We want to build a four-axis palletizing robot arm for packing halls where people still stack heavy cartons by hand. Figure on about 100 a year. It's a mid-priced machine, so cost matters, but buyers also have to be able to repair it themselves. It has to carry 180 kg at the tool flange, gripper included, and you're designing the gripper too. Cartons run from 400 x 300 mm and up to 50 kg, to 600 x 400 mm and up to 120 kg. They stand tight against each other on the pallet, so they can only be held from the top, and they must stay level within 1 degree.

At 2.7 m from the turning axis, the gripping face has to get from the floor to 1.7 m up. The arm should swing through at least 320 degrees in all, and do half a turn fully loaded in 2.5 s. The gripper should turn 270 degrees each way. Repeatability of ±1 mm is enough. On an emergency stop the arm mustn't sink and the carton mustn't drop. If the control fails, the big movements need solid end stops.

It gets bolted to a concrete floor inside a fenced cell, on a spot 1.45 m square, and goes in with a 2.5 t hoist. Cardboard dust is everywhere. The cabinet is being done separately: 380 V three-phase, with the servo drives in it. It reaches the robot through two size 16 B heavy-duty connectors, plus a 10 mm air hose at 6 bar. Keep the tool flange to ISO 9409-1-200-6-M12, so customers can fit their own grippers.

# The design

**What the brief asks of the arm**

The hard cases are 180 kg with the arm straight out, a fast swing at full reach, and a wrist that stays level everywhere. Masses of my own links are estimates until the first castings are weighed.

**Decisions**

1. **Keep the elbow's drive at the shoulder.** A motor at the elbow is simpler, but one main servo and its reducer weigh about 116 kg. At 1.2 m they add 1.4 kN m, and the shoulder would also hold the forearm's own moment of some 3 kN m, so it would need over 10 kN m. A 6.5 kN m reducer can't hold that. So both drives sit at the shoulder. The far one turns the lower arm. The near one turns a 520 mm crank, whose push link moves the forearm's tail.

2. **Link lengths from the far top layer.** The wrist pivot is 280 mm behind the flange's axis and the shoulder 340 mm ahead of the turning axis. At 2.7 m that leaves 2,080 mm between shoulder and wrist. The pads hang 577 mm below the wrist, so a 1.7 m stack asks for a span of 2,324 mm. A 1,200 mm lower arm and a 1,291 mm forearm span 2,421 mm at their widest permitted angle. That gives 3.04 m of reach.

3. **Level the wrist with rods.** A driven tilt axis would need a fifth motor and software that never errs. Two parallelogram rods and a triangular link do it passively. With the arm fully back, the lower rod's lever is only 395 × sin 9.8° = 67 mm. The wrist's moment of about 700 N m then pulls it with 10 kN. So that rod is iron, 54 mm thick, and the triangle has deep ribs.

4. **No balancer.** With the lower arm level, axis 2 holds (180 + about 280 kg beyond the elbow) × 9.81 × 1.2 m, plus 0.9 kN m for the arm: 6.3 kN m. The servo gives 48 N m × 180 × 0.8 = 6.9 kN m and the reducer is rated 6.5. A spring would add margin, but also a wearing part. Axis 3 holds about 3.6 kN m, so the same drive serves both.

5. **A hollow first axis.** A motor on the centre line would block the cables. The axis 1 servo therefore stands 218 mm off centre and drives a hollow 36:1 reducer through 21 and 88 teeth, 151:1 together. The loaded arm's inertia is about 3,300 kg m², and the fast-turning wheel and rotor add some 750, counted at the turret. The 12 kN m peak brings all this to 119°/s in 0.7 s. The gears' 0.16 mm backlash is 0.16 / 176 / 36 × 3,041 = 0.08 mm at full reach, so finish-hobbed flanks are enough.

6. **A light fourth axis.** A 1.5 kW servo and a 64:1 reducer give 500 N m. Gripper, carton and rotor come to about 14 kg m², so full speed takes under 0.2 s.

7. **Bolts carry torque, pins only clock.** Twelve M16 at 90 kN, which takes class 10.9, and friction 0.15 hold 22.7 kN m on the base's neck and 18.6 kN m on each shoulder hub. The peaks are 12 and 15. Spigots centre the carriers. Diamond pins set their angle without fighting the spigots.

8. **Taper rollers in all nine passive pivots.** They take side load, and shims or faced spacers set their preload. Lip seals keep dust out.

9. **Stops that permit a full turn.** A fixed stop on axis 1 would cost the width of its own dog. A 40 mm pin of tempered 42CrMo4 swings 20° each way instead, so the turret gets ±180°. Peak torque puts 31.6 kN on the pin, 85 mm below its pocket: 430 MPa. Five polyurethane buffers stop arm and crank, and two pads limit their fold.

10. **Grip with many small suction cells.** Clamps can't reach between cartons, and a few large cups lose everything at one edge. Two modules have 64 foam cells, each with a check valve that shuts when it is uncovered. A cell gives 1,911 mm² × 75 kPa = 143 N. A 600 x 400 carton taken lengthwise covers 48 cells, 6.9 kN. At full reach and full speed it would see 13 m/s² outward and 9 along the swing. With friction 0.6, 120 kg would then ask 4.3 kN, a safety of only 1.6 against slipping, and a 50 kg carton of 400 x 300 would have 1.9 when turned. Porous board calls for 2. So with any carton on, the controller holds axis 1 to 95°/s, and to 90°/s beyond 2.7 m, reached in 0.6 s. At 2.7 m, 120 kg then asks 120 × (9.81 + 10.5 / 0.6) = 3.3 kN, a safety of 2.1. At full reach it asks 120 × (9.81 + 10.9 / 0.6) = 3.4 kN, which leaves 2.0. The turned 50 kg carton has 2.4 there.

11. **Cables through the middle.** Nine cables and the hose rise through a Ø100 tube, with 1.2 m free to twist. Half a turn lengthens a line at 32 mm radius by only 4 mm. Up to the wrist, clamps hold the lines on each side of every joint they cross. A coiled hose and lead serve the turning gripper.

**Making 100 a year**

- Base, turret, lower arm, crank, push link, forearm, wrist housing and lower rod: sand-cast EN-GJS-500-7. Welding would need many plates and much straightening. Casting asks for draft, even walls and raised faces to machine.
- Motor plates, triangle and upper rod: sand-cast A356, to save weight.
- Pedestal: cut and welded S235. The top is drilled and faced after stress relief.
- Shafts, pins, spacers and caps: turned. Paired lands for elbow and wrist are bored in one pass.
- Gears: hobbed from tempered 42CrMo4, then induction-hardened.
- Connector box: laser-cut and folded. Gripper frame and modules: sawn from aluminium profile.
- Bought: servos with brake, encoder and shaft seal, cycloidal reducers, bearings, seals, connectors, ejectors and valves.

**Assembly and service**

1. Anchor the pedestal with eight M20 studs.
2. Bolt the axis 1 reducer under the turret, lower both onto the base, and set this column on the pedestal.
3. Fit buffers, cable star and motor pad.
4. Join crank and lower arm by their bearing, hang them between the turret's cheeks, then add reducers, plates and motors from both sides.
5. Lower the forearm on and slide in the elbow shaft.
6. Build the push link's eyes on the bench, then pin it in.
7. Fit the axis 1 motor with its pinion.
8. Pin on the finished wrist, then add upper rod, triangle and lower rod.
9. Pull in the harness and close the box. Fill axis 1 with oil, grease the rest, and zero each axis with gauge pins.
10. Bolt on the gripper.

The box's lid draws out together with its cable entry plate and lays the encoder cell and fuse open. Four buttons behind a key switch release single brakes. The arm drops when axis 2's or 3's is released, so hang it from the hoist first.

**Check against the brief**

- 180 kg: not shown. At standstill axis 2 has only 3% left below its rating, on estimated masses, and 16 kg more beyond the elbow would use that up. If the weighed castings are heavier, they must be lightened or the reducer be stronger. The heat of a fast cycle is to be tested. The gripper's 20.2 dm³ of aluminium weigh 54.5 kg, its other parts some 3.5. With a 120 kg carton that makes 178 kg, so it gets weighed too.
- 1.7 m high at 2.7 m: met, 1.90 m, and down to the floor, with axis 2 at 83° of its 100°.
- Swing: met, 360°.
- Gripper turn: the drive allows ±360°. How the coiled hose and lead wind up over 270° is to be tested.
- Loaded half turn: 180 / 95 + 0.6 = 2.5 s calculated up to 2.7 m, and 180 / 90 + 0.6 = 2.6 s beyond it, with the slower swing that cartons need. The first has no margin and is to be tested. The second misses: beyond 2.7 m the arm must be drawn in for the swing, and the time for that worked out.
- Repeatability of ±1 mm: to be tested.
- Level within 1°: to be tested. I expect 0.45° of tilt at rated load with the arm fully back.
- Cartons held from the top: safety 2.1 against slipping by calculation at 2.7 m, and 2.0 at full reach, with the slower swing. For 120 kg that takes all 48 cells, so the carton must be picked up within 4 mm of centre; further off, four cells open and leave 1.9. If the buyer's infeed can't place it so closely, which has to be asked, the cells must be laid out anew. Real board, lifting during the swing, and tall cartons that tip in it, are to be tested. The modules overhang every carton, so they can set one into a tight layer but can't lift a single one out of it.
- Emergency stop: the arm's hold is met, since the 72 N m brake holds about 13 kN m at axis 2. The valves are open at rest, so suction stays on while there is air. Holding the carton through a failed supply is missed: the ejectors need a reserve tank behind a non-return valve, and a pressure switch that has the carton set down in time; the tank's size has to be worked out from their consumption. While the drives are off the arm can't set anything down, so nobody may step under a hanging carton. Whether the carton holds through a stop with all axes moving is to be tested.
- End stops: missed on axis 1, whose pin doesn't surely hold the worst blow. Axes 2 and 3 have theirs, but whether the buffers take a full-speed blow has to be worked out from the energy of links and rotors, then tested. Axis 1 has no buffer. At full reach and speed the loaded arm brings 7.1 kJ, and wheel and rotor some 1.6 more. The pin takes 8 kN m × 0.93 rad = 7.4 kJ as it bends, so it needs help from friction to hold the worst blow. It must become thick enough to stop all this without friction, even with the drive still pushing; its size has to be worked out together with dog and pocket, which then take a greater force. It is renewed afterwards.
- Floor spot: met, 1.29 m over the sockets, without the cabinet's plugs. The studs' hold in the buyer's concrete has still to be worked out for the hardest stop.
- 2.5 t hoist: met on estimate, 1.64 t. My sum link by link is nearer 1.9 t, so the first one gets weighed.
- Flange, connectors and air: met, with six M12 on a 200 mm circle round a 125 mm centring bore, two 16 B housings and a 10 mm push-in inlet.
- Dust: to be tested.
- Repairs by the buyer: to be tried on the first machine. Bearings and most seals are standard sizes.
- Cost: not costed.
- Also open: the first forearm casting needs an X-ray of its tail fork, where small voids are possible. The reducer maker must confirm the tilting load on the axis 1 bearings.

The model below still has the 40 mm pin and no reserve air. I won't release it until both are changed.

design.py (build123d, millimetres) builds the pieces and their assembly, and ends with product, the parts list, where each made piece names the folder of its shop programs. Its other words: bodies: what moves as one, the first standing still; joins: how the copies of a body hold; joints: a tree, each at 0 in the pose drawn; stops: copies that meet at the end of a range; loops: pins that close a linkage; couples: gears, screws, belts and cables; followers: pushed along until they touch; cables: drawn only; order: each copy with the way it comes from, and how far; show: about six seconds of the product at work; stands: false if it is held, hung or bolted down; mounted: what a wall, door or bench holds; pushed: stays until it is moved on; yearly: how many are made in a year; spec: the ratings, loads, sizes and flows of such a product; drives: what moves each axis; tools: tool points with their payload; unit: two parts of one bought reducer or screw. Part 1 of 5:

FILE: design.py
"""Four-axis palletizing robot with parallel links, on a welded pedestal, with a foam vacuum gripper."""

import functools
import math
from typing import NamedTuple

from build123d import *


class Hub(NamedTuple):
    """A circle that an outline wraps. Its other rows are corners: (x, z, radius)."""
    x: float
    z: float
    r: float


class Holes(NamedTuple):
    """A pattern of holes in a face. kind: drill, tap or ream. head: a counterbore (diameter, depth); sink: a countersink's diameter."""
    spots: list
    d: float
    depth: float
    kind: str = "drill"
    through: bool = True
    head: tuple = ()
    sink: float = 0
    pitch: float = 0


class Turned(NamedTuple):
    """A round piece from z = 0 up: steps (diameter, up to z) outside and inside, and grooves (root diameter, from, to)."""
    outside: list
    inside: list = []
    grooves: list = []
    lead: float = 1


class DiamondPin(NamedTuple):
    """It clocks a piece that a spigot or a round dowel centres; the screws' friction carries the torque. seated: its pressed length. play: off its head's diameter."""
    d: float
    length: float
    seated: float
    play: float


def polar(r, angle):
    return r * math.cos(math.radians(angle)), r * math.sin(math.radians(angle))


def circle(r, count, first=0):
    return [polar(r, first + 360 * k / count) for k in range(count)]


def corners(x, y):
    return [(x, y), (-x, y), (-x, -y), (x, -y)]


def between_cranks(r, angles):
    """A carrier's bolts stand in three groups, on the posts between its crankshafts."""
    return [polar(r, post + a) for post in (60, 180, 300) for a in angles]


def across(x, y, z, way=1):
    """A place whose z axis lies along the pivots, toward +y or -y."""
    return Plane((x, y, z), x_dir=(1, 0, 0), z_dir=(0, way, 0)).location


def level(x, y, z, way=1):
    """A place whose z axis points up or down."""
    return Plane((x, y, z), x_dir=(1, 0, 0), z_dir=(0, 0, way)).location


def endwise(x, y, z, way=1):
    """A place whose z axis points toward +x or -x."""
    return Plane((x, y, z), x_dir=(0, 1, 0), z_dir=(way, 0, 0)).location


# ---------------------------------------------------------------- axes and links
BASE_TURN, TOOL_TURN = 51, 40       # the base's rear and the gripper's frame bars, from +x
SHOULDER_X, SHOULDER_Z = -340, 1240
ARM_LENGTH, ARM_ANGLE = 1200, 85
CRANK_LENGTH, CRANK_ANGLE = 520, 5
TIP_X, TIP_Z = -1290, -50           # the wrist pivot on the forearm
ANCHOR_X, ANCHOR_Z = 338, 205       # the lower rod's pin from the shoulder, and from the elbow
HORN_X, HORN_Z = -230, 219          # the upper rod's pin from the wrist pivot, and from the elbow
AXIS_4_X = -280                     # from the wrist pivot
FOREARM_LENGTH = math.hypot(TIP_X, TIP_Z)
SIDES = NEAR, FAR = -1, 1

# ---------------------------------------------------------------- shop standards
# The iron castings are EN-GJS-500-7, which yields at 320 MPa.
DRAFT = 1.2
PLAY, PIN_PLAY = 0.1, 0.08          # off every spigot; off a pin's sliding seat
NIP, WIDE_NIP = 0.04, 0.07          # interference of a taper bearing's cup, up to and above 100 across
CONE_PLAY = 0.02                    # off a shaft under its cones, which slide on by hand and are clamped endwise
THIN_NIP, SLIP = 0.02, 0.03         # a thin ball bearing is pressed on its journal (k5) and slides in its seat (G6): 13 microns of its 41 or more (C3) are lost
PIN_NIP = 0.015                     # a hardened pin (m6) in its reamed hole
LEAD = 1                            # lead-in chamfer of a bore
SHIM = 1                            # DIN 988 rings, picked at assembly to set the preload of a pair of taper bearings
WASHERS = {6: (6.4, 12, 1.6), 12: (13, 24, 2.5), 16: (17, 30, 3), 20: (21, 37, 3), 24: (25, 44, 4)}  # ISO 7089: bore, outside, thickness
PLUG_RING = (16.2, 20, 1.5)         # DIN 7603, under the vacuum modules' screw plugs
GREASE_PORT = Holes([(0, 0)], 12, 0, "tap", pitch=1.5)  # for a DIN 906 plug, whose taper thread seals without a seat
# Zeroing: a gauge pin drops through two reamed holes with axis 1 at mid-range, the lower arm upright and the crank level; axis 4 takes a two-pin gauge.
ZERO_PIN, ZERO_1_R = 12, 366
PITCH = {3: 0.5, 4: 0.7, 5: 0.8, 6: 1, 8: 1.25, 10: 1.5, 12: 1.75, 16: 2, 20: 2.5, 24: 3}
HEAD = {3: (5.5, 2.5), 4: (7, 3), 5: (8.5, 4), 6: (10, 5), 8: (13, 6), 10: (16, 8), 12: (18, 10), 16: (24, 14), 20: (30, 17), 24: (36, 19)}  # ISO 4762: head, key

# ---------------------------------------------------------------- pedestal
FLOOR_PLATE, FLOOR_THICK, FLOOR_AT, PLATE_CORNER = 510, 25, 390, 20
ANCHOR_SPOTS, STUD = [(195, 70), (70, 195)], 88  # the studs go on 170 into the concrete, set in resin; only what stands above it is drawn
FLOOR_HOLES = Holes(corners(205, 205)[1:] + ANCHOR_SPOTS, 22, FLOOR_THICK)
JACK_TAP = Holes(corners(205, 205)[:1], 20, FLOOR_THICK, "tap")  # for the screw that levels the pedestal until its grout has set
POST, POST_WALL, POST_AT, POST_HEIGHT = 220, 8, 335, 205
GROUT_HOLE = Holes([(POST_AT - FLOOR_AT,) * 2], 196, FLOOR_THICK)  # under the post
GUSSET_FOOT, GUSSET_TOP, GUSSET_TOE, GUSSET_THICK = 190, 40, 8, 15
TOP_PLATE, TOP_THICK = 1000, 30
TOP_OPENING = 830
PEDESTAL_TOP = FLOOR_THICK + POST_HEIGHT + TOP_THICK
BASE_SPOTS = corners(385, 295) + corners(295, 385)
TOP_TAPS = Holes(BASE_SPOTS, 24, TOP_THICK, "tap")
BASE_DOWEL_SPOTS = [(-345, -345), (345, 345)]
TOP_DOWELS = Holes(BASE_DOWEL_SPOTS, 16, 22, "ream", through=False)

# ---------------------------------------------------------------- base (heights from the floor)
BASE_FLANGE, BASE_CORNER, FLANGE_TOP = 900, 45, 282
FOOT_PAD, FOOT_TOP = 215, 308
BASE_OUTSIDE = [(0, PEDESTAL_TOP), (429, PEDESTAL_TOP), (422, 499), (282, 503), (260, 525), (257, 585), (0, 585)]
BASE_INSIDE = [(0, PEDESTAL_TOP - 30), (420, PEDESTAL_TOP - 30), (413, 486), (274, 490), (247, 519), (244, 561), (0, 561)]
NECK_TOP, NECK_UNDER, TUBE_Z = 585, 554, 559
BASE_RIB, RIB_THICK = [(415, FLANGE_TOP), (508, FLANGE_TOP), (462, 452), (415, 484)], 20
RIB_ANGLES = [90 * k + a for k in range(4) for a in (30, 60)]
INNER_RIB, INNER_RIB_THICK = [(162, 570), (430, 570), (430, 268), (400, 268), (162, 515)], 12  # behind each outer rib, from the neck down to the foot
CAM_PAD, STOP_CIRCLE, CAM_TOP, CAM_STEP = 72, 380, 512, 15  # tapped pads for the flat cam strips of a zone switch, where a cell has one
CAM_ANGLES = [CAM_STEP * (k + 0.5) for k in range(-11, 11) if k not in (-1, 0)]
CAM_TAPS = Holes([polar(STOP_CIRCLE, a) for a in CAM_ANGLES], 10, 14, "tap")
CAM_RECESS = (52, 56, 5)  # each pad is cored out from below to its thread's length, so that it freezes with the wall: its ceiling's sides and corners
# The cast stop of axis 1. The swung pin lies against its flank; a blow bends the pin over its round crest, which keeps the lever long
DOG_SPAN, DOG_TOP, DOG_CREST, DOG_FLAT, STOP_SWING = (352, 420), 600, 44, 14, 20
DOG_RIB, DOG_RIB_AT = [(300, 495), (420, 495), (420, 456), (385, 456)], 58  # under each flank
SPOT_FACE = 2  # depth of the machined seat under a screw's head
BASE_HOLES = Holes(BASE_SPOTS, 26, FOOT_TOP - PEDESTAL_TOP, head=(48, SPOT_FACE))
BASE_DOWELS = Holes([(x, -y) for x, y in BASE_DOWEL_SPOTS], 16, FOOT_TOP - PEDESTAL_TOP, "ream")
DATUM_PAD, DATUM_AT = (32, 76), 182  # two pads on the flange's front edge, by which the base is squared to its cell
NECK_SEAT = [(200, 7), (120.5, 13), (110, NECK_TOP - NECK_UNDER)]
NECK_BOSS = 330
CARRIER_1_SPOTS = between_cranks(140, (-27, -9, 9, 27))
NECK_HOLES = Holes(CARRIER_1_SPOTS, 17.5, NECK_TOP - NECK_UNDER, head=(32, SPOT_FACE))
NECK_DOWEL = Holes([(160, 0)], 12, 13, "ream", through=False)
NECK_PIN = DiamondPin(NECK_DOWEL.d, 24, 12, PIN_PLAY)
DRAIN_R, DRAIN_ANGLE, DRAIN_OUT, DRAIN_Z = 165, 18, 258, 571  # axis 1's oil leaves through carrier and neck
DRAIN_DROP = Holes([polar(DRAIN_R, DRAIN_ANGLE)], 10, NECK_TOP - DRAIN_Z + 7, through=False)
DRAIN_WAY = Holes([(0, 0)], 10, DRAIN_OUT - DRAIN_R, through=False)
DRAIN_PORT = GREASE_PORT._replace(depth=13, through=False)
DOG_ZERO = Holes([(ZERO_1_R, 0)], ZERO_PIN, 20, "ream", through=False)
BOX_WIDTH, BOX_HEIGHT, BOX_DEPTH, BOX_SHEET, BOX_BEND = 460, 170, 100, 2, 2
BOX_X, BOX_Z = 513, 412
DUCT_WALL, DUCT_FACE, DUCT_WAY = 8, 14, (150, 70)
PILLAR_SPOTS = corners(200, 58)
PILLAR_HOLES, DUCT_TAPS = Holes(PILLAR_SPOTS, 6.6, BOX_SHEET), Holes(PILLAR_SPOTS, 6, DUCT_FACE, "tap")
SOCKET_AT, SOCKET_CUT, SOCKET_SPOTS = [(-48, 0), (22, 0)], (36, 86), corners(16, 51.5)  # Han 16 B panel cut-out, holes 32 x 103
AIR_INLET, BUTTON_SPOTS, KEY_AT = (68, 18), [(106 + 24 * k, 0) for k in range(4)], (142, 40)
# The ten lines, in their order round the cable tube: diameter, place in the lid, place in the entry plate
HARNESS = [(9, (22, -15), (30, -18)), (16, (-48, 30), (-30, 18)), (9, (22, 30), (30, 18)), (16, (-48, 10), (-60, 18)), (9, (22, 15), (0, 18)),
           (12, (-48, -30), (-30, -18)), (10, AIR_INLET, (60, 18)), (16, (-48, -10), (-60, -18)), (9, (22, 0), (0, -18)), (9, (22, -30), (60, -18))]
# The crank's fork comes down over the star's near half: these five lines arch from their ways under it or beside it
LOW_ARCHES = {0: [(12, 4, 972), (-48, 7, 990)], 6: [(-38, -20, 950), (-70, -20, 960)], 7: [(-23, -34, 952), (-64, -45, 970)], 8: [(-2, -43, 945), (-40, -57, 943)], 9: [(12, -8, 951), (-45, -5, 974)]}
# The entry plate stands on the lid by four pillars, is wired with it on the bench, and seals on the box's back as the lid is screwed down.
# Behind it the ten lines have a service loop of 200 in the base, and the board's leads have 120: lid and plate draw out together and lay cell and fuse open
ENTRY_PLATE, ENTRY_SPOTS, LID_DRAW = (184, 106, 15), corners(83, 44), 120
ENTRY_HOLES = Holes(ENTRY_SPOTS, 5.5, ENTRY_PLATE[2], head=(9.5, 11))
SERVICE_LOOP = Hub(28, 402, 100)
LID_GASKET, GASKET_RIM, LID_GAP = 3, 10, 2  # closed-cell foam stuck in the lid, squeezed a third when that lies on the pillars
LID_SIZE = (BOX_WIDTH + 6, BOX_HEIGHT + 6)
LID_THICK, PILLAR, WELD_GAP = 4, BOX_DEPTH - BOX_SHEET + LID_GAP, 0.2
ENTRY_PILLAR = PILLAR - ENTRY_PLATE[2]
EARTH_AT, BOND_AT, LOCK_WASHER, EARTH_LUG = (-160, -35), (-160, 35), 0.6, 0.8  # the earth screws of lid and base
BOND_HOLE, BOND_TAP = Holes([BOND_AT], 5.5, BOX_SHEET), Holes([BOND_AT], 5, DUCT_FACE, "tap")
BOARD_SIZE, BOARD_THICK, BOARD_AT, BOARD_SPOTS, BOARD_LIFT = (84, 120), 1.6, (142, 0), corners(37, 55), 12
CELL_Y = 23
CELL_HOLES = Holes([(-23.25, CELL_Y + 6), (23.25, CELL_Y - 6)], 2.65, BOARD_THICK)  # Keystone 2460 holder for an AA cell

# ---------------------------------------------------------------- bought drives
MAIN_MOTOR = dict(flange=250, plate=22, body=244, flat=128, length=410, spigot=200, pilot=5, bolts=145, hole=17.5, shaft=42, out=70, key=(12, 8, 50), draw=12,
                  stator=(216, 132, 45, 235), bearing=(45, 85, 19), seal=(45, 62, 7), wall=(268, 290), brake=(160, 50), encoder=(70, 34), sockets=((-42, 23), (32, 32)), angled=False, eye=(12, 70))
WRIST_MOTOR = dict(flange=130, plate=12, body=126, flat=76, length=190, spigot=110, pilot=5, bolts=72.5, hole=9, shaft=22, out=50, key=(6, 6, 32), draw=6,
                   stator=(112, 66, 24, 100), bearing=(25, 52, 15), seal=(25, 40, 7), wall=(110, 126), brake=(84, 26), encoder=(44, 20), sockets=((-32, 23), (24, 23)), angled=True, eye=None)
SHOULDER_SPOTS = between_cranks(115, (-24, -8, 8, 24))
RING_SPOTS = circle(200, 16, 11.25)
CASE_1_SPOTS, CASE_4_SPOTS = circle(250, 16), circle(126, 16, 11.25)
FLANGE_SPOTS = between_cranks(52, (-24, 0, 24))
# Cycloidal reducers, z from the output face. case: (radius, up to z); stack: bearing, discs, bearing.
REDUCER_1 = dict(start=8, case=[(270, 106), (220, 132)], bore=205, journal=175, face=190, length=147, stack=(22, 52, 108, 138), hole=57, cranks=122, pin=44, gear=70, teeth=18, pilot=200, dowel=(160, 12))
REDUCER_2 = dict(start=10, case=[(182.5, 95), (215, 120), (182.5, 127)], bore=160, journal=137, face=150, length=122, stack=(22, 45, 91, 114), hole=34, cranks=75, pin=44, gear=31, teeth=16, pilot=160, dowel=(125, 12))
REDUCER_4 = dict(start=4, case=[(117, 62), (138, 80), (110, 86)], bore=98, journal=83, face=91, length=88, stack=(14, 30, 66, 82), hole=19, cranks=46, pin=22, gear=17, teeth=10, pilot=80, dowel=(74, 8))
PILOT, LEDGE = 6, 5  # a carrier's spigot, and the shoulders of the main bearings
CASE_1_FLANGE, CASE_1_POCKET, CASE_1_NOTCH = 23, (70, 76, 40), 28
COVER_4, COVER_4_SPOTS, COVER_4_NOTCH = (268, 36, 46), circle(126, 16), 20  # the flange of the wrist reducer's seal cover: diameter, from, to
RATIO_1, RATIO_2, RATIO_4 = 36, 180, 64

# ---------------------------------------------------------------- axis 1 gears
# The gears reach 13 m/s, so they dip in the reducer's oil (ISO VG 150, filled to the wheel's middle).
# Their flanks are not ground: they are finish-hobbed in tempered steel, and only their skin is hardened, by induction, which keeps their form
MODULE, WHEEL_TEETH, PINION_TEETH, BACKLASH = 4, 88, 21, 0.08
GEAR_CENTRES = MODULE * (WHEEL_TEETH + PINION_TEETH) / 2
MOTOR_1_ANGLE = 36
MOTOR_1 = polar(GEAR_CENTRES, MOTOR_1_ANGLE)
WHEEL_Z, WHEEL_THICK, WHEEL_BORE = 776, 28, 140
WHEEL_HOLES = Holes(circle(85, 8), 11, WHEEL_THICK)
WHEEL_WINDOWS = Holes(circle(128, 8, 22.5), 56, WHEEL_THICK)
PINION_Z, PINION_FACE = 772, 36
PINION_SEAT = 83  # it is drawn against the end of the motor's shaft, and stays 3 clear of the motor's spigot
# A bearing beside the teeth takes their force off the motor's shaft; it floats along its bore, and the motor finds its place by it within its spigot's play.
PINION_BEARING, PINION_SHOULDER, PINION_JOURNAL = (60, 95, 18), 44, 63
PINION = Turned([(MODULE * (PINION_TEETH + 2), PINION_FACE), (68, PINION_SHOULDER), (PINION_BEARING[0] + THIN_NIP, PINION_JOURNAL), (PINION_BEARING[0] - 2, 145)],
                [(34, PINION_SEAT), (MAIN_MOTOR["shaft"], 145)])
PINION_WASHER = Turned([(60, 8), (PINION.inside[0][0] - 0.2, 12)], [(13.5, 12)])
CABLE_TUBE = Turned([(110.1, 13), (120, 19), (110, 331)], [(100, 331)])
CENTRE_BEARING, CENTRE_BEARING_Z, CENTRE_FLOAT = (130, 165, 18), 828, 0.4
TUBE_SEAL, TUBE_RING_Z = (110, 140, 12), 8

# ---------------------------------------------------------------- turret (heights from the floor)
TURRET_UNDER, SKIRT_TOP, DECK_TOP = 691, 826, 881
TURRET_OUTSIDE = [(0, TURRET_UNDER), (290, TURRET_UNDER), (290, SKIRT_TOP), (262, SKIRT_TOP), (260, DECK_TOP), (0, DECK_TOP)]
TURRET_INSIDE = [(0, TURRET_UNDER - 40), (217, TURRET_UNDER - 40), (217, 717), (280, 717), (280, 815), (251, 815), (249, 870), (100, 870), (97, CENTRE_BEARING_Z), (0, CENTRE_BEARING_Z)]
SKIRT_SEAT = [(440, 30)]
SKIRT_TAPS, SKIRT_BOSS = Holes(CASE_1_SPOTS, 16, 25, "tap", through=False), (36, 41)  # blind in bosses, to keep the oil in
CENTRE_SEAT = [(CENTRE_BEARING[1] + SLIP, CENTRE_BEARING[2] + CENTRE_FLOAT), (152, 24), (140, 38), (118, DECK_TOP - CENTRE_BEARING_Z)]
CHEEK_OUT, CHEEK_IN, CHEEK_WALL, CHEEK_RIM = 278, 205, 11, 11
LIFTING_EYE, LIFTING_HOLE = Hub(-600, 1443, 68), 52
ANCHOR = Hub(SHOULDER_X + ANCHOR_X, SHOULDER_Z + ANCHOR_Z, 62)
CHEEK_FRONT = [LIFTING_EYE, (-603, 1165, 400), (-472, 820, 16), (26, 820, 16)]
NEAR_CHEEK = [*CHEEK_FRONT, (-84, 1140, 20), Hub(SHOULDER_X, SHOULDER_Z, 260)]
FAR_CHEEK = [*CHEEK_FRONT, (4, 1150, 600), ANCHOR]
SHELF_TOP = 965
BETWEEN_CHEEKS = [(-700, SHELF_TOP, 5), (-450, SHELF_TOP, 5), (-450, 948, 5), (-490, 932, 14), (-436, 834, 30), (200, 834, 5), (200, 1600, 5), (-700, 1600, 5)]  # leaves the shelf and the front web
# Inside each cheek a strut leads from the seat ring down to the skirt and a heel stands on it at the cheek's rear edge; the skirt's wall is thickened under them
CHEEK_STRUT = [(-225, 820, 3), (-130, 820, 3), (-130, 884, 3), (-172, 884, 30), (-246, 1050, 3), (-262, 1043, 3), (-200, 902, 40)]
CHEEK_HEEL = [(-140, 820, 3), (60, 820, 3), (60, 1060, 3), (-12, 1060, 3), (-26, 884, 40), (-140, 884, 3)]
HEEL_BLEND = [(-20, 812, 3), (56, 812, 3), (56, 825, 3), (23, 828, 22), (16, 872, 3), (-20, 872, 3)]
HAUNCH = [(290, 745), (290, 880), (226, 880), (226, 830)]
BRACKET_RIBS, BRACKET_BOSS = [((-156, 1356), (-20, 1432)), ((-200, 1462), (-140, 1388)), ((-116, 1376), (-110, 1290))], Hub(-140, 1388, 16)
SEAT_RING, SEAT_RING_Y, RING_FACE_Y = 232, 224, 255
CHEEK_SEAT = [(432, CHEEK_OUT - RING_FACE_Y), (365, CHEEK_OUT - SEAT_RING_Y)]
CHEEK_TAPS = Holes(RING_SPOTS, 16, RING_FACE_Y - SEAT_RING_Y, "tap")
CABLE_HOLE, CABLE_HOLE_AT = 50, (-425, 925)
SYNC_EAR, SYNC_HOLE = Hub(-78, 1205, 38), 16
SYNC_LUG = [(270, 712, 6), (384, 714, 6), (384, 768, 6), (270, 774, 6)]
SYNC_LUG_HOLE = Holes([(ZERO_1_R, 0)], ZERO_PIN, 58, "ream")
ZERO_2_R, ZERO_2_ANGLE = 262, 215  # the zeroing hole in the lower arm's heel, from the arm's length
# The stop's lug is a box that widens toward the pocket's mouth and runs into the skirt's bottom ring; its hollow is open to the oil room
STOP_MOUTH, STOP_LUG_ROUND, STOP_LUG_BLEND = 656, 40, 20
STOP_LUG = [(-433, 830, 3), (-433, 704, 40), (-424, STOP_MOUTH, 8), (-336, STOP_MOUTH, 16), (-296, 695, 36), (-230, 695, 3), (-230, 830, 3)]
STOP_LUG_ROOM = [(-330, 812, 12), (-330, 726, 12), (-255, 726, 3), (-255, 812, 3)]
# The stop pin swings in its pocket until it lies on the wall, so that the dog stops axis 1 just beyond half a turn each way.
# It is tempered bar (750 MPa) and bears the drive's peak torque at 430 MPa. A blow bends it at 8 kN m, through 53 degrees before it could pass the dog:
# 7.4 kJ and the friction, against 7.1 kJ of the loaded arm at full reach and speed. It is then renewed.
STOP_PIN, STOP_HOLE_Z = Turned([(40, 277)], lead=2), 257
STOP_PIVOT_Z, STOP_PIVOT, STOP_PLAY = 785, (16, 80), 1
STOP_LUG_HALF, STOP_LUG_WALL, STOP_FRONT = (100, 42), 13, 53  # the half widths at the mouth and at the top
PIVOT_PORT = Holes([(0, 0)], 20, 10.5, "tap", through=False, pitch=1.5)  # for the plug that shuts the pivot in
MOTOR_BOSS, MOTOR_BOSS_TOP, MOTOR_BOSS_UNDER = 146, 900, 813
MOTOR_BOSS_SEAT, MOTOR_BOSS_INSIDE = [(PINION_BEARING[1] + SLIP, MOTOR_BOSS_TOP - MOTOR_BOSS_UNDER)], 130
BOSS_TAPS = Holes(circle(61, 6), 8, 18, "tap", through=False)
BOSS_DOWELS = Holes(circle(61, 2, 90), 8, 12, "ream", through=False)
PAD_THICK = 25
PAD_SEAT = [(MAIN_MOTOR["spigot"], 6), (100, PAD_THICK)]
PAD_RING, PAD_GROOVE = 134, (2.5, 1.6)  # the O-ring round its screws and dowels
PAD_HOLES = Holes(BOSS_TAPS.spots, 9, PAD_THICK, head=(14, 15))
PAD_DOWELS = Holes(BOSS_DOWELS.spots, 8, PAD_THICK, "ream")
PAD_PIN = DiamondPin(PAD_DOWELS.d, 30, 11, SLIP)  # opposite a round dowel; the motor's spigot shuts it in
MOTOR_SPOTS = circle(MAIN_MOTOR["bolts"], 4, 45)
PAD_TAPS = Holes(MOTOR_SPOTS, 16, PAD_THICK, "tap")
DECK_VENT, LEDGE_INLET = (GREASE_PORT._replace(spots=[spot], depth=14) for spot in ((62, -150), polar(271, -18)))
BUFFER = (80, 40, 12)
SHELF_X, BACK_STOP = -490, (-475, 156, 1012)
CRANK_REST, CRANK_REST_POST = Pos(-154, -136, 974) * Rot(0, 20, 0), 165  # a post on the deck's rim, square to the crank's underside at the end of its range
CRANK_STOP = Pos(-478, -153, 994) * Rot(0, -45, 0)  # square to the way of the crank's heel, on a wedge that joins the shelf to the near cheek
CRANK_STOP_WEDGE = [(-520, 952, 3), (-446, 952, 4), (-446, 1026, 3)]
# Two buffers for the lower arm going forward, one for the crank's heel, one for the crank's underside, and one for the arm's heel.
BUFFER_SEATS = [*[Pos(SHELF_X, y, SHELF_TOP) for y in (64, -64)], CRANK_STOP, CRANK_REST, endwise(*BACK_STOP)]
BACK_STOP_BLOCK = [(-560, 950, 4), (BACK_STOP[0], 950, 4), (BACK_STOP[0], 1056, 4), (-495, 1056, 10), (-560, 975, 4)]
BACK_STOP_ROOT = [*BACK_STOP_BLOCK[:3], (BACK_STOP_BLOCK[0][0], BACK_STOP_BLOCK[2][1], 4)]  # the block runs on through the far cheek's pocket to its wall
BUFFER_TAP = Holes([(0, 0)], BUFFER[2], 13, "tap", through=False)
STAR, STAR_Z, STAR_WAYS_R = (88, 8, 4), MOTOR_BOSS_TOP, 32  # the cable star over the tube: its groove's diameter and width, and its flanges
STAR_SPOTS, STAR_BOSS = [(-80, -22), (-80, 22)], 26
STAR_TAPS, STAR_HOLES = Holes(STAR_SPOTS, 8, 14, "tap", through=False), Holes(STAR_SPOTS, 9, STAR[1])
DECK_CLAMP_AT = (-195, 0, DECK_TOP + 14)

# ---------------------------------------------------------------- shoulder
CARRIER_Y, MOTOR_Y = 160, 325
PLATE_Y = CARRIER_Y + 120
PLATE_STEPS = [(500, 20), (336, 35)]
PLATE_SEAT = [(365, 8), (250, 24)]
PLATE_BORE = [(MAIN_MOTOR["spigot"], 21)]
PLATE_HOLES = Holes(RING_SPOTS, 17.5, PLATE_STEPS[0][1], head=(32, SPOT_FACE))
PLATE_TAPS = Holes(MOTOR_SPOTS, 16, 26, "tap", through=False)
PLUG_BOSS, PLUG_BOSS_TOP = 24, 41
PLATE_PLUGS = GREASE_PORT._replace(spots=[(0, 147), (138, 62), (0, -147)], depth=PLUG_BOSS_TOP - PLATE_SEAT[0][1])  # vent and inlet
HUB_FACE, HUB_THICK = 310, 28
HUB_SEAT = [(REDUCER_2["pilot"], PILOT + 1)]
HUB_TAPS = Holes(SHOULDER_SPOTS, 16, HUB_THICK, "tap")
HUB_DOWEL = Holes([(REDUCER_2["dowel"][0], 0)], 12, 13, "ream", through=False)
HUB_PIN = DiamondPin(HUB_DOWEL.d, 24, 12, PIN_PLAY)
CRANK_BEARING, CRANK_BEARING_Y = (150, 190, 20), -112

# ---------------------------------------------------------------- lower arm (x along it, z toward the front)
ARM_OUTLINE = [Hub(0, 0, 205), (330, -92, 420), (750, -86, 3000), (1090, -106, 200), Hub(ARM_LENGTH, 0, 86), (620, 174, 3000), (150, 220, 500)]
ARM_ROOT_HALF, ARM_TOP_HALF, ARM_WALL, ARM_EDGE = 106, 89, 10, 12  # its cast side passes the crank's with 7 to spare
ARM_WINDOW = [Hub(598, 40, 58), Hub(825, 22, 43)]
ARM_POCKET, ARM_POCKET_Y = [(165, -30, 6), (165, -260, 6), (470, -260, 6), (375, -30, 12)], -80
ARM_LUGS = [([(780, 120, 4), (884, 108, 4), (876, 170, 8), (788, 170, 8)], 70), ([(652, 150, 4), (724, 140, 4), (718, 176, 6), (658, 176, 6)], 30),
            ([(940, -80, 4), (948, -143, 8), (1036, -143, 8), (1042, -85, 4)], 70)]
ARM_LUG_HOLES = Holes([(812, 152), (850, 152), (975, -124), (1012, -124)], 8, 16, "tap", through=False)
ARM_BOSS, ARM_BOSS_Y = 132, 92
ARM_BORE = [(100, 50)]  # two lands, bored in one pass
# The reducers' own bearings locate arm and crank; the bearing between them floats along its seat, which has the play of their spigots.
ARM_BEARING_SEAT = [(CRANK_BEARING[1] + PLAY, 21), (176, 26)]
ARM_CABLE_WAY, ARM_HUB_HOLE, ARM_BEARING_HOLE = 84, 140, 168
# The front lip of the way in at the hub folds the lines' bight back as the arm goes forward, so a bead stands proud of it on both faces
HUB_BEAD, HUB_BEAD_HALF = Hub(-164, 109, 12), 50
# The way out at the elbow is open right round the arm's end, so that the lines wind on the round boss; its lip has a bead
ELBOW_WAY, ELBOW_BEAD = [(1095, 20, 8), (1205, 20, 8), (1205, -120, 8), (1320, -120, 8), (1320, 130, 8), (1095, 130, 8)], Hub(1095, 91, 11)
# The heels are drawn as they stand on their buffers, a degree beyond the controller's limits
ARM_STOP_ANGLE, CRANK_STOP_ANGLE = 40, 111
ARM_HEEL, ARM_HEEL_Y = [(-95, -100, 6), (-95, -268, 6), (-48, -274, 12), (70, -120, 6)], (92, 156)
ARM_HEEL_TIP, ARM_HEEL_TIP_Y = [(-95, -190, 6), (-95, -268, 6), (-48, -274, 12), (-40, -200, 12)], 194
ARM_ZERO = Holes([(0, 0)], ZERO_PIN, 20, "ream", through=False)
CLAMP_AT, CLAMP_Y, CLAMP = (730, 28), 10, (32, 92, 26)
CLAMP_SPOTS = [(0, -37), (0, 37)]
CLAMP_WAYS, CLAMP_SQUEEZE = [(-21, 12), (-7, 9), (6, 9), (20, 10)], 0.5  # each cable's place and diameter
CLAMP_HOLES, BLIND_CLAMP_TAPS = Holes(CLAMP_SPOTS, 6.6, CLAMP[2]), Holes(CLAMP_SPOTS, 6, 10, "tap", through=False)

# ---------------------------------------------------------------- crank and push link
LOWER_EYE_Y, UPPER_EYE_Y = -75, -45
EYE_HALF, FORK_GAP, FORK_PAD, FORK_NEAR, FORK_FAR = 35, 39, 37, 59, 57
FORK_BORE, FORK_FAR_BORE, FORK_PAD_D, FORK_BACK_D = 70, 55, 66, 80
FORK_TAPS = Holes(circle(43, 6), 8, FORK_NEAR - FORK_GAP, "tap")
CRANK_PARTING, CRANK_INNER = -124, -116
CRANK_OUTLINE = [(100, -135, 10), (300, -116, 300), Hub(CRANK_LENGTH, 0, 88), (240, 40, 300), (100, 60, 10)]
# The push link pulls beside the crank's plane, so its arm is solid and sweeps into the fork in one wide radius
CRANK_PLAN = [(0, -155, 3), (335, -155, 20), (362, -132, 30), (640, -132, 3), (640, -18, 3), (368, -18, 12), (300, CRANK_INNER, 140), (0, CRANK_INNER, 3)]
CRANK_SLOT_X, CRANK_BOSS = 396, Hub(238, -28, 56)
CRANK_RELIEF = [(290, 72, 4), (402, -4, 4), (402, 160, 4), (290, 160, 4)]  # between the lugs, for the push link as it folds forward
CRANK_STUB = [(164, CRANK_BEARING_Y), (CRANK_BEARING[0] + THIN_NIP, CRANK_BEARING_Y + 20)]
CRANK_BORE = 116
# The heel is drawn from the middle of its buffer's face; its tip is a little narrower than the buffer, and its root is set back round the reducer
CRANK_HEEL, CRANK_HEEL_Y = [(-40, 0, 4), (132, 0, 6), (132, 100, 6), (-28, 28, 10)], (-190, -118)
CRANK_HEEL_ROOT, CRANK_HEEL_ROOT_Y = 460, -156
CRANK_HEEL_AT = Rot(0, CRANK_STOP_ANGLE, 0) * Pos(-SHOULDER_X, -CRANK_STOP.position.Y, -SHOULDER_Z) * CRANK_STOP * Pos(0, 0, BUFFER[1])
CRANK_ZERO = Holes([(SYNC_EAR.x + 4 - SHOULDER_X, SYNC_EAR.z - SHOULDER_Z)], SYNC_HOLE, 22, "ream", through=False)  # behind the turret's ear
LINK_PARTING, LINK_HALF = -57, 22
LINK_OUTLINE = [Hub(0, 0, 72), (40, -88, 60), (620, -118, 1500), Hub(ARM_LENGTH, 0, 73), (630, -4, 600), (300, -2, 900), (150, 24, 200)]
LINK_JOGGLE, LINK_JOGGLE_RUN, LINK_JOGGLE_SLANT = 622, 55, 45
LINK_SCOOP, LINK_SCOOP_DEPTH, LINK_SCOOP_RAMP = (125, 280), 4, 22  # in the near face, where the crank's lug passes as the link folds
LINK_LOWER_POCKET = [Hub(340, -60, 27), Hub(625, -63, 29)]
LINK_UPPER_POCKET = [(735, -18, 14), (795, -88, 14), (1062, -62, 14), (1062, 46, 18)]
LINK_HOLES = Holes([(957, 3), (1005, 5)], 11, 14)
LINK_BEARING, LINK_SEAL = (55, 100, 22.75, 21, 18), (70, 100, 6)  # 30211
EYE_RIB = 10  # between the cups; it leaves each cage the catalogue's 4 beside the ring's collar
EYE_SEAT = [(LINK_BEARING[1] - NIP, EYE_HALF - EYE_RIB / 2), (88, EYE_HALF)]
# The pin slides in by hand, and the disc's screws draw spacers, cones and ring solid against the far lug. The ring is faced to suit on the bench,
# which sets the preload. Until the pin comes, the seals centre the spacers that they run on, and the eye's rib centres the ring by its collar
LINK_PIN = Turned([(FORK_BORE - SLIP, 19.5), (LINK_BEARING[0] - CONE_PLAY, 112.5)], lead=2)
LINK_SPACER = Turned([(LINK_SEAL[0], 9.25)], [(LINK_BEARING[0] + PLAY, 9.25)], lead=0.5)
LINK_RING = Turned([(64, 5.75), (EYE_SEAT[1][0] - 2, 7.75), (64, 13.5)], [(LINK_BEARING[0] + PLAY, 13.5)], lead=0.5)
LINK_DISC = Turned([(FORK_BACK_D - 4, 10)])
LINK_PIN_TAPS = Holes(circle(19, 4, 45), 8, 16, "tap", through=False)
LINK_DISC_HOLES = Holes(LINK_PIN_TAPS.spots, 9, LINK_DISC.outside[0][1], sink=17.9)
GREASE_NIPPLE_D = 6  # thread, major diameter
GREASE_NIPPLE_DEEP = 5.5  # length of the thread
GREASE_NIPPLE_AF = 7  # hexagon, across flats
GREASE_NIPPLE_BODY = 3  # height of the hexagon
GREASE_NIPPLE_ANGLE = 0  # the head's lean from the thread's axis
GREASE_NIPPLE_Z = 3  # height at which the head's axis leaves the thread's
GREASE_NIPPLE_OUT = 0  # along the head's axis to its foot
GREASE_NIPPLE_HEAD = 6.5  # diameter of the head's bead, which the coupler grips
NIPPLE_R, NIPPLE_PORT = 73, Holes([(0, 0)], GREASE_NIPPLE_D, 8, "tap", through=False)  # in each eye's rim between the fork's lugs
NIPPLE_WAY = Holes([(0, 0)], 3, NIPPLE_R - EYE_SEAT[1][0] / 2)
LINK_CAP = Turned([(FORK_BORE - PLAY, 2), (148, 10), (108, 12)], lead=0.5)
LINK_CAP_HOLES = Holes(FORK_TAPS.spots, 9, 10, sink=17.9)

# ---------------------------------------------------------------- forearm (from the elbow, x toward the tail)
FOREARM_FRONT = [Hub(CRANK_LENGTH, 0, 79), (-55, 273, 720), Hub(TIP_X, -60, 73), (-800, -56, 3000), (-450, 7, 2000), (-114, 85, 12)]
FOREARM_OUTLINE = [*FOREARM_FRONT, Hub(0, 0, 119), (205, -5, 150)]
FOREARM_OPEN = [*FOREARM_FRONT, (-118, -260, 20), (590, -260, 20)]
FOREARM_PLAN = [(-1400, -83, 20), (-300, -83, 150), (-115, -147, 40), (215, -147, 300), (450, -101, 200), (640, -101, 20), (640, 12, 20), (450, 12, 60), (225, 147, 60), (-115, 147, 40), (-300, 83, 150), (-1400, 83, 20)]
FOREARM_ROOF = (147, 130, 31)  # the hump's slopes: from this half width and height, so many degrees inward
FOREARM_WALL, FOREARM_EDGE = 10, 6
FOREARM_WINDOWS = [[Hub(-475, 112, 33), Hub(-337, 142, 33)], [Hub(-1135, -28, 34), Hub(-938, 14, 34)]]
# The lower arm's lugs meet two pads, on the wedge and on a bridge in the tail, a degree beyond the controller's limits of the fold.
STOP_PAD, STOP_PAD_SPOTS = (100, 130, 20), [(0, -40), (0, 40)]
STOP_PAD_SEATS = [Pos(-400, 0, 3) * Rot(0, -26, 0), Pos(259, 0, 60) * Rot(0, 24, 0)]
STOP_PAD_HOLES, STOP_PAD_TAPS = Holes(STOP_PAD_SPOTS, 9, STOP_PAD[2], head=(15, 15)), Holes(STOP_PAD_SPOTS, 8, 13, "tap", through=False)
WEDGE_DEPTH, BRIDGE = 30, 20
ROOF_CLAMP_AT, TIP_CLIP_Z = (-160, 0, 204), 52
CLIP_WAYS, CLIP_TAP = [(13, 12), (-12, 9)], Holes([(0, 0)], 5, 10, "tap", through=False)  # a twin clip for the wrist motor's cables
LUG_IN, LUG_OUT, LUG_BOSS = 97, 150, 212
ELBOW_SEAT = [(170, 5), (150 - WIDE_NIP, 38), (140, LUG_OUT - LUG_IN)]
ELBOW_TAPS = Holes(circle(93, 8), 6, 14, "tap", through=False)
TIP_BOSS, TIP_HALF = 96, 85
TIP_BORE = [(60, 45)]  # two lands, bored in one pass
WINDOW_PLATE, WINDOW_PLATE_AT, WINDOW_SLOPE = (168, 94, 4), (-1092, -19), 12
WINDOW_SPOTS = [(-76, 30), (-76, -30), (74, 41), (74, -41)]
WINDOW_TAPS = Holes(WINDOW_SPOTS, 4, FOREARM_WALL, "tap")
TOOL_SOCKET_AT, COUPLING_AT, WINDOW_WAYS = (0, 20), (0, -22), [(0, 17), (0, -20)]
ELBOW_BEARING, TRIANGLE_BEARING = (100, 150, 32, 32, 24), (80, 125, 29, 29, 22)  # 32020, 32016
ELBOW_SEAL, SPACER_SEAL = (125, 150, 12), (120, 140, 7.5)
ELBOW_CAGE, WRIST_CAGE = 6.5, 4.5  # free behind a cup for the cage; the spacers end at the catalogue's abutment diameters, 110, 90 and 70
ELBOW_SHAFT = Turned([(125, 20), (100 - CONE_PLAY, 306), (80 - CONE_PLAY, 416), (80, 441)])
ELBOW_SHAFT_Y, SPANNER_HOLE = -164, Holes([(0, -50)], 8, 10, through=False)
ELBOW_SPACER = Turned([(120, 12.5), (110, 19)], [(100 + PLAY, 19)])
ELBOW_SLEEVE = Turned([(125, 44)], [(80 + PLAY, 44)])
TRIANGLE_SPACER = Turned([(90, 12)], [(80 + PLAY, 12)], lead=0.5)  # faced to suit at assembly, which sets the preload
ELBOW_RING = Turned([(170 - PLAY, 4), (208, 16)], [(140, 4), (150, 16)], lead=0.5)
ELBOW_RING_HOLES = Holes(ELBOW_TAPS.spots, 6.6, 12, head=(11, 6.5))

# ---------------------------------------------------------------- levelling links
TRIANGLE_OUTLINE = [Hub(0, 0, 80), Hub(ANCHOR_X, ANCHOR_Z, 46), (50, 185, 900), Hub(HORN_X, HORN_Z, 46)]
TRIANGLE_Y, TRIANGLE_PARTING, REAR_LUG_Y = (224, 258), 250, 221  # solid, since the two rods pull in different planes and twist it
TRIANGLE_HUB, TRIANGLE_HUB_Y = 178, (170, 264)
TRIANGLE_NECK, TRIANGLE_NECK_Y = 166, 212  # the hub is slimmer where the upper rod nears it as the crank sinks into its buffer
# With the arm right back the lower rod's lever is 67 and it pulls with 10 kN, so a deep rib on each side runs from the hub to its lug: from, to, and its top
# Rod and triangle then give 0.53 together, and the flange tilts 0.45 degrees there at the rated load.
TRIANGLE_RIBS, TRIANGLE_RIB_THICK = [(70, 350, 178), (118, 335, 310)], 46
ANCHOR_ANGLE = math.degrees(math.atan2(ANCHOR_Z, ANCHOR_X))
TRIANGLE_INNER_SEAT, TRIANGLE_OUTER_SEAT = [(150, 22), (125 - WIDE_NIP, 47), (115, 53)], [(125 - WIDE_NIP, 35), (115, 41)]
TRIANGLE_TAPS = Holes(circle(76, 6), 6, 14, "tap", through=False)
TRIANGLE_CAP = Turned([(TRIANGLE_OUTER_SEAT[0][0] - PLAY, 6), (172, 26)], [(116, 20), (0, 26)], [(121.9, 1.6, 4.3)], lead=0.5)
TRIANGLE_CAP_HOLES = Holes(TRIANGLE_TAPS.spots, 6.6, 20, head=(11, 6.5))
PIN_LUG, PIN_LUG_D, PIN_SEAT = 45, 90, 45
UPPER_ROD_Y, LOWER_ROD_Y = 157, 317  # the near faces of their eyes; the lower rod passes outside the ring screws' heads as the arm sinks into its buffers
ROD_EYE, ROD_EYE_WIDTH, ROD_GAP = 108, 60, 2
UPPER_ROD_HALF, LOWER_ROD_HALF = 18, 27  # the lower rod is the thicker, since its bow bends under the pull
ROD_INNER_SEAT, ROD_OUTER_SEAT = [(72 - NIP, 28.25), (62, 30.25)], [(72 - NIP, 27.75), (62, 29.75)]
ROD_TAPS = Holes(circle(45, 4, 45), 5, 10, "tap", through=False)
ROD_BOW = -82
LOWER_ROD_OUTLINE = [Hub(0, 0, 46), (150, ROD_BOW - 32, 260), (1050, ROD_BOW - 32, 260), Hub(ARM_LENGTH, 0, 46), (1010, ROD_BOW + 32, 300), (190, ROD_BOW + 32, 300)]
LOWER_ROD_RECESS = [Hub(105, -42, 18), (190, ROD_BOW - 18, 240), Hub(505, ROD_BOW, 18), (200, ROD_BOW + 18, 220)]
UPPER_ROD_OUTLINE = [Hub(0, 0, 44), (100, -27, 120), (FOREARM_LENGTH - 100, -27, 120), Hub(FOREARM_LENGTH, 0, 44), (FOREARM_LENGTH - 100, 27, 120), (100, 27, 120)]
UPPER_ROD_RECESS = [Hub(108, 0, 15), Hub(555, 0, 15)]
ROD_WEB, COLLAR_WIDTH, COLLAR_LIP = 12, 46, (62, 12)
ROD_RECESS_DEPTH = 10  # on the near side; the far recess goes down to the web, but not past the parting
LOWER_COLLAR, UPPER_COLLAR = 112, 82
ROD_BEARING, ROD_SEAL = (35, 72, 18.25, 17, 15), (55, 72, 8)  # 30207
ROD_PIN = Turned([(PIN_SEAT - PIN_PLAY, 44), (55, 56), (ROD_BEARING[0] - CONE_PLAY, 93), (35, 107)])
ROD_SPACER = Turned([(44, 6.5)], [(ROD_BEARING[0] + PLAY, 6.5)], lead=0.5)  # between the cones, faced to suit on the bench: it sets the preload, and the nut is drawn up hard
PIN_TAPS, PIN_CENTRE_TAP = Holes(circle(15, 4, 45), 6, 14, "tap", through=False), Holes([(0, 0)], 12, 24, "tap", through=False)
ROD_DISC = Turned([(76, 8)])
ROD_DISC_HOLES = Holes(PIN_TAPS.spots, 6.6, 8, head=(11, 4))

ROD_CAP = Turned([(ROD_OUTER_SEAT[0][0] - PLAY, 6), (104, 16)], [(58, 9), (0, 16)], [(68.9, 1.6, 4.3)], lead=0.5)
ROD_CAP_HOLES = Holes(ROD_TAPS.spots, 5.5, 10, head=(9.5, 5.5))
ANCHOR_HOLE, REAR_LUG_HOLE = (Holes([(0, 0)], 13.5, LOWER_ROD_Y - ROD_GAP - PIN_LUG - y) for y in (CHEEK_IN, REAR_LUG_Y))  # for the screws that draw the lower rod's pins into their blind seats

# ---------------------------------------------------------------- wrist (from its pivot)
WRIST_UNDER, WRIST_HALF, WRIST_WALL, WRIST_FLOOR = -188, 147, 9, -172
WRIST_OUTLINE = [(-470, -186, 6), (-128, -186, 20), Hub(0, 0, 80), (-200, -78, 120), (-470, -78, 6)]
WRIST_ROOM = [(-480, WRIST_FLOOR, 6), (-126, WRIST_FLOOR, 12), (160, 30, 6), (160, 120, 6), (-480, 120, 6)]
HORN_OUTLINE = [(-300, -110, 6), (-100, -110, 6), Hub(0, 0, 70), (-170, 108, 90), Hub(HORN_X, HORN_Z, 53), (-264, 135, 150), (-300, 40, 100)]
HORN_RECESS = [(-236, -40, 14), (-95, 0, 14), (-180, 98, 80), (-196, 172, 10), (-254, 166, 10)]
HORN_Y, HORN_WEB = 110, 135
WRIST_LUG, WRIST_LUG_IN, WRIST_LUG_OUT = 152, 89, 150
WRIST_SEAT = [(110 - WIDE_NIP, 46), (100, WRIST_LUG_OUT - WRIST_LUG_IN)]
WRIST_TAPS = Holes(circle(66, 16), 5, 10, "tap", through=False)
WRIST_HOLE = (-48, -126, 36, 140, 74)  # in the sloping wall: x, z, slope, across, along
GEAR_PAD, GEAR_SEAT = 280, [(220, 9), (160, 23)]
GEAR_TAPS = Holes(CASE_4_SPOTS, 8, WRIST_FLOOR - WRIST_UNDER, "tap")
MOTOR_4_BOSS, MOTOR_4_Z = 182, -146
MOTOR_4_TAPS = Holes(circle(WRIST_MOTOR["bolts"], 4, 45), 8, 10, "tap", through=False)
WRIST_PLUG_Z, WRIST_PLUG_BOSS = -160, 22
WRIST_PLUGS = GREASE_PORT._replace(spots=[(-102, 0), (102, 0)], depth=19)  # inlet and vent; the drain is in the carrier, reached through the tool flange
WRIST_CLIP_AT, WRIST_CLIP_TURN = (-178, -62, -128), 50
ZERO_4, ZERO_4_Z = Holes([(0, 0)], 6, 8, "ream", through=False), (-178, 35)  # in the housing's front and in the flange's rim
WRIST_BEARING, WRIST_SEAL = (60, 110, 23.75, 22, 19), (75, 100, 10)  # 30212
WRIST_SHAFT, WRIST_SHAFT_Y = Turned([(78, 12.25), (60 - CONE_PLAY, 264), (60, 282)]), -140
WRIST_SPACER = Turned([(75, 13.5), (70, 19.75)], [(60 + PLAY, 19.75)])
WRIST_CAP = Turned([(WRIST_SEAT[0][0] - PLAY, 6), (150, 15)], [], [(106.9, 1.6, 4.3)], lead=0.5)
WRIST_CAP_HOLES = Holes(WRIST_TAPS.spots, 5.5, 9, head=(9.5, 5))
# DIN 981 and DIN 5406: the nut's outside and height, the washer's thickness and tab, the pitch, the washer's outside, and how far its tab reaches in
NUTS = {35: (52, 8, 1.25, 6, 1.5, 57, 2.5), 60: (80, 11, 1.5, 8, 2, 86, 2.5), 80: (105, 15, 1.75, 10, 2, 112, 3.5)}
TAB_SLOT = {d: size[6] + 0.5 for d, size in NUTS.items()}
CARRIER_4_Z = WRIST_UNDER - 80
# Tool flange to ISO 9409-1-200-6-M12
TOOL_FLANGE = Turned([(240, 50)], [(125, 10), (40, 43), (REDUCER_4["pilot"], 50)])
TOOL_TAPS = Holes(circle(100, 6), 12, 20, "tap", through=False)
TOOL_DOWEL = Holes([polar(100, 30)], 12, 13, "ream", through=False)
FLANGE_HOLES = Holes(FLANGE_SPOTS, 11, 50, head=(18, 22))
FLANGE_DOWEL = Holes([(REDUCER_4["dowel"][0], 0)], 8, 11, "ream", through=False)
FLANGE_PIN = DiamondPin(FLANGE_DOWEL.d, 16, 8, PIN_PLAY)
FLANGE_Z = CARRIER_4_Z - 50

# ---------------------------------------------------------------- gripper (from the tool flange's face)
ADAPTER = Turned([(146, 77), (240, 95), (125 - PLAY, 101)], [(104, 101)])
ADAPTER_HOLES = Holes(TOOL_TAPS.spots, 13.5, 18)
ADAPTER_DOWEL = Holes([(x, -y) for x, y in TOOL_DOWEL.spots], 12, 18, "ream")
ADAPTER_TAPS = Holes(circle(62.5, 6, 30), 10, 22, "tap", through=False)
GRIP_PLATE, GRIP_PLATE_Z = (370, 290, 10), -105
FRAME, BAR, BAR_SLOT = 730, 60, (10, 6, 20, 14)
BAR_LENGTH, OUTER_BAR_AT = FRAME - 2 * BAR, (FRAME - BAR) / 2
INNER_BAR_AT = 115
BAR_Z = GRIP_PLATE_Z - BAR / 2
MODULE_AT, MODULE_WIDTH, MODULE_HEIGHT, MODULE_LENGTH, END_PLATE = 96, 136, 74, 800, 20
MODULE_Z = GRIP_PLATE_Z - BAR - MODULE_HEIGHT
MODULE_BOLT = 40
GRIP_SPOTS = corners(MODULE_AT - MODULE_BOLT, INNER_BAR_AT) + corners(MODULE_AT + MODULE_BOLT, INNER_BAR_AT)
END_SPOTS = [(side * (MODULE_WIDTH / 2 - 14), MODULE_HEIGHT / 2 + z) for side in SIDES for z in (-22, 0, 22)]
EJECTOR, EJECTOR_Z, CHANNEL, GAUGE_Z = (25, 110), 53, 22, 30
GASKET, GASKET_POCKET = 1.5, (130, 70, 6, 1.2)  # the pocket's length, width, corner and depth
CELL_PITCH, CELL_ROW, CELL_COUNT = 50, 27, 16
SUCTION_SPOTS = [(CELL_PITCH * (k - (CELL_COUNT - 1) / 2), side * CELL_ROW) for k in range(CELL_COUNT) for side in SIDES]
# Each cell has a ball check valve, which shuts if it is uncovered and then leaks 0.2 l/min. With 10 l/min more through foam and tight board, a module holds -75 kPa.
# A centred 400 x 300 carton seals 32 cells (24 if turned): 4.6 (3.4) kN. One of 600 x 400, taken lengthwise, seals 48: 6.9 kN.
FOAM, FOAM_CELL, CHECK_VALVE = 20, (42, 46, 5), 5
EJECTOR_PORT = 20
PLUG_AT = EJECTOR_PORT - MODULE_LENGTH / 2
VALVE_AT, VALVE_SPOTS, VALVE_SOCKET = [(-132, -30), (-166, -30)], [(0, -28), (0, 28)], (9, -22, 30)
VALVE_BUTTON = (-6, -22, 42)  # the override by hand
VALVE_INLET, STEM, BRANCH = (0, -11, 70), (10, 14), (13, 12)  # a push-in port, the stem of a plug-in fitting, and its side port's reach and height
JUNCTION_AT, JUNCTION, JUNCTION_SPOTS = (MODULE_AT, -INNER_BAR_AT), (120, 56, 46), [(-52, 0), (52, 0)]


# ================================================================ features that the pieces share
UP = (Align.CENTER, Align.CENTER, Align.MIN)
DOWN = (Align.CENTER, Align.CENTER, Align.MAX)


def outline(rows, inset=0):
    """A face in XY from corners and hubs, counter-clockwise, joined by tangents."""
    radii = [row.r if isinstance(row, Hub) else 0 for row in rows]
    ways = []
    for k, a in enumerate(rows):
        b, rise = rows[(k + 1) % len(rows)], radii[k] - radii[(k + 1) % len(rows)]
        ways.append(math.atan2(b[1] - a[1], b[0] - a[0]) + math.asin(rise / math.dist(a[:2], b[:2])))
    arcs = []
    for k, row in enumerate(rows):
        turn, centre, r = (ways[k] - ways[k - 1]) % math.tau, Vector(row[0], row[1]), row[2]
        if not isinstance(row, Hub):
            turn -= math.tau * (turn > math.pi)
            r = max(r, inset + 3) if turn > 0 else -max(r, 3 - inset)
        normals = [Vector(math.sin(a), -math.cos(a)) for a in (ways[k - 1] + turn * f for f in (0, 0.5, 1))]
        if not isinstance(row, Hub):
            centre -= normals[1] * (r / math.cos(turn / 2))
        arcs.append([centre + n * (r - inset) for n in normals])
    return Face(Wire([e for k, arc in enumerate(arcs) for e in (Edge.make_line(arcs[k - 1][2], arc[0]), Edge.make_three_point_arc(*arc))]))


def slab(rows, y0, y1, parting=None, edge=0, inset=0, draft=DRAFT):
    """A side outline from y0 to y1, drafted both ways from the parting, with rounded edges."""
    parting = y0 if parting is None else parting
    face = Plane.XZ.offset(-parting) * outline(rows, inset)
    with BuildPart() as body:
        for y in {y0, y1} - {parting}:
            extrude(face if y < parting else -face, abs(y - parting), taper=draft)
        if edge:
            fillet([e for f in body.faces().filter_by(Axis.Y) if abs(f.center().Y - parting) > edge for e in f.edges()], edge)
    return body.part


def prism(rows, y0, y1, inset=0):
    return slab(rows, y0, y1, inset=inset, draft=0)


def upright(points, z0, z1):
    """A plan outline of straight lines from z0 to z1."""
    return Solid.extrude(Face(Wire.make_polygon([(x, y, z0) for x, y in points])), (0, 0, z1 - z0))


def drum(place, d, height, draft=0):
    """A round boss standing on a place."""
    if draft:
        return place * Solid.make_cone(d / 2, d / 2 - height * math.tan(math.radians(draft)), height)
    return place * Solid.make_cylinder(d / 2, height)


def block(x0, x1, y0, y1, z0, z1):
    return Pos(x0, y0, z0) * Solid.make_box(x1 - x0, y1 - y0, z1 - z0)


def spun(points, radii={}):
    """A half section (r, z) revolved about z; radii rounds corners by their number."""
    with BuildPart() as body:
        with BuildSketch(Plane.XZ) as section:
            Polygon(*points, align=None)
            for k, r in radii.items():
                fillet(section.vertices().sort_by_distance((*points[k], 0))[0], r)
        revolve(axis=Axis.Z)
    return body.part


def tube(d, outside, z0, z1):
    return spun([(d / 2, z0), (outside / 2, z0), (outside / 2, z1), (d / 2, z1)])


def cut(*shapes):
    add(list(shapes), mode=Mode.SUBTRACT)


def bore(place, steps):
    """A stepped bore (diameter, down to depth) into a face, with its lead-in."""
    points, top = [(0, 0), (steps[0][0] / 2 + LEAD, 0)], LEAD
    for d, depth in steps:
        points += [(d / 2, -top), (d / 2, -depth)]
        top = depth
    cut(place * spun([*points, (0, -top)]))


def drill(place, holes):
    """A pattern of holes into a face. A blind thread is drilled three pitches deeper."""
    r, depth = holes.d / 2, holes.depth + 0.5 * holes.through
    points = [(0, 0), (r, 0), (r, -depth)]
    if holes.head:
        points[1:2] = [(holes.head[0] / 2, 0), (holes.head[0] / 2, -holes.head[1]), (r, -holes.head[1])]
    if holes.sink:
        points[1:2] = [(holes.sink / 2, 0), (r, r - holes.sink / 2)]
    if holes.kind == "tap" and not holes.through:
        pitch = holes.pitch or PITCH[holes.d]
        points += [(r - pitch / 2, -depth), (r - pitch / 2, -depth - 3 * pitch)]
    hole = spun([*points, (0, points[-1][1])])
    cut(*[place * Pos(x, y) * hole for x, y in holes.spots])


def profile(steps, lead, way):
    """The line of a turned piece's outside (way = 1) or inside (-1), with a chamfer on each edge that stands out."""
    points, z = [], 0
    for k, (d, to) in enumerate(steps):
        before, after = (0 <= j < len(steps) and (steps[j][0] - d) * way > -2 * lead - 0.5 for j in (k - 1, k + 1))
        points += [(d / 2, z)] if before or not d else [(d / 2 - way * lead, z), (d / 2, z + lead)]
        points += [(d / 2, to)] if after or not d else [(d / 2, to - lead), (d / 2 - way * lead, to)]
        z = to
    return points


def turned(piece):
    length = piece.outside[-1][1]
    add(spun(profile(piece.outside, piece.lead, 1) + profile(piece.inside or [(0, length)], piece.lead, -1)[::-1]))
    for root, z0, z1 in piece.grooves:
        cut(tube(root, root + 10, z0, z1))


def top_of(piece, step=-1):
    return Pos(0, 0, piece.outside[step][1])


BOTTOM, FLIP = level(0, 0, 0, -1), Rot(180, 0, 0)


def clamp_boss(depth):
    """The cast seat under a cable clamp."""
    return block(-CLAMP[0] / 2, CLAMP[0] / 2, -CLAMP[1] / 2, CLAMP[1] / 2, -depth, 0)


def clipped_square(size, corner):
    a, b = size / 2, size / 2 - corner
    return [(a, -b), (a, b), (b, a), (-b, a), (-a, b), (-a, -b), (-b, -a), (b, -a)]


def fin(points, thick):
    """A rib in the XZ plane."""
    return Solid.extrude(Face(Wire.make_polygon([(x, -thick / 2, z) for x, z in points])), (0, thick, 0))


def rib(points, thick):
    """A fin that is drafted upward from its foot."""
    low, high = min(z for x, z in points), max(z for x, z in points)
    top = thick / 2 - (high - low) * math.tan(math.radians(DRAFT))
    return fin(points, 2 * thick) & Solid.extrude(Face(Wire.make_polygon([(0, -thick / 2, low), (0, thick / 2, low), (0, top, high), (0, -top, high)])), (1000, 0, 0))


# ================================================================ pedestal
def make_floor_plate():
    with BuildPart() as plate:
        with BuildSketch():
            Polygon(*clipped_square(FLOOR_PLATE, PLATE_CORNER), align=None)
        extrude(amount=FLOOR_THICK)
        for holes in (FLOOR_HOLES, JACK_TAP, GROUT_HOLE):
            drill(Pos(0, 0, FLOOR_THICK), holes)
    return plate.part


def make_post():
    with BuildPart() as post:
        with BuildSketch():
            RectangleRounded(POST, POST, 1.5 * POST_WALL)
            RectangleRounded(POST - 2 * POST_WALL, POST - 2 * POST_WALL, 0.5 * POST_WALL, mode=Mode.SUBTRACT)
        extrude(amount=POST_HEIGHT)
    return post.part


GUSSET = [(0, 0), (GUSSET_FOOT, 0), (GUSSET_FOOT, GUSSET_TOE), (GUSSET_TOP, POST_HEIGHT), (0, POST_HEIGHT)]


def make_gusset():
    with BuildPart() as gusset:
        with BuildSketch():
            Polygon(*GUSSET, align=None)
        extrude(amount=GUSSET_THICK)
    return gusset.part
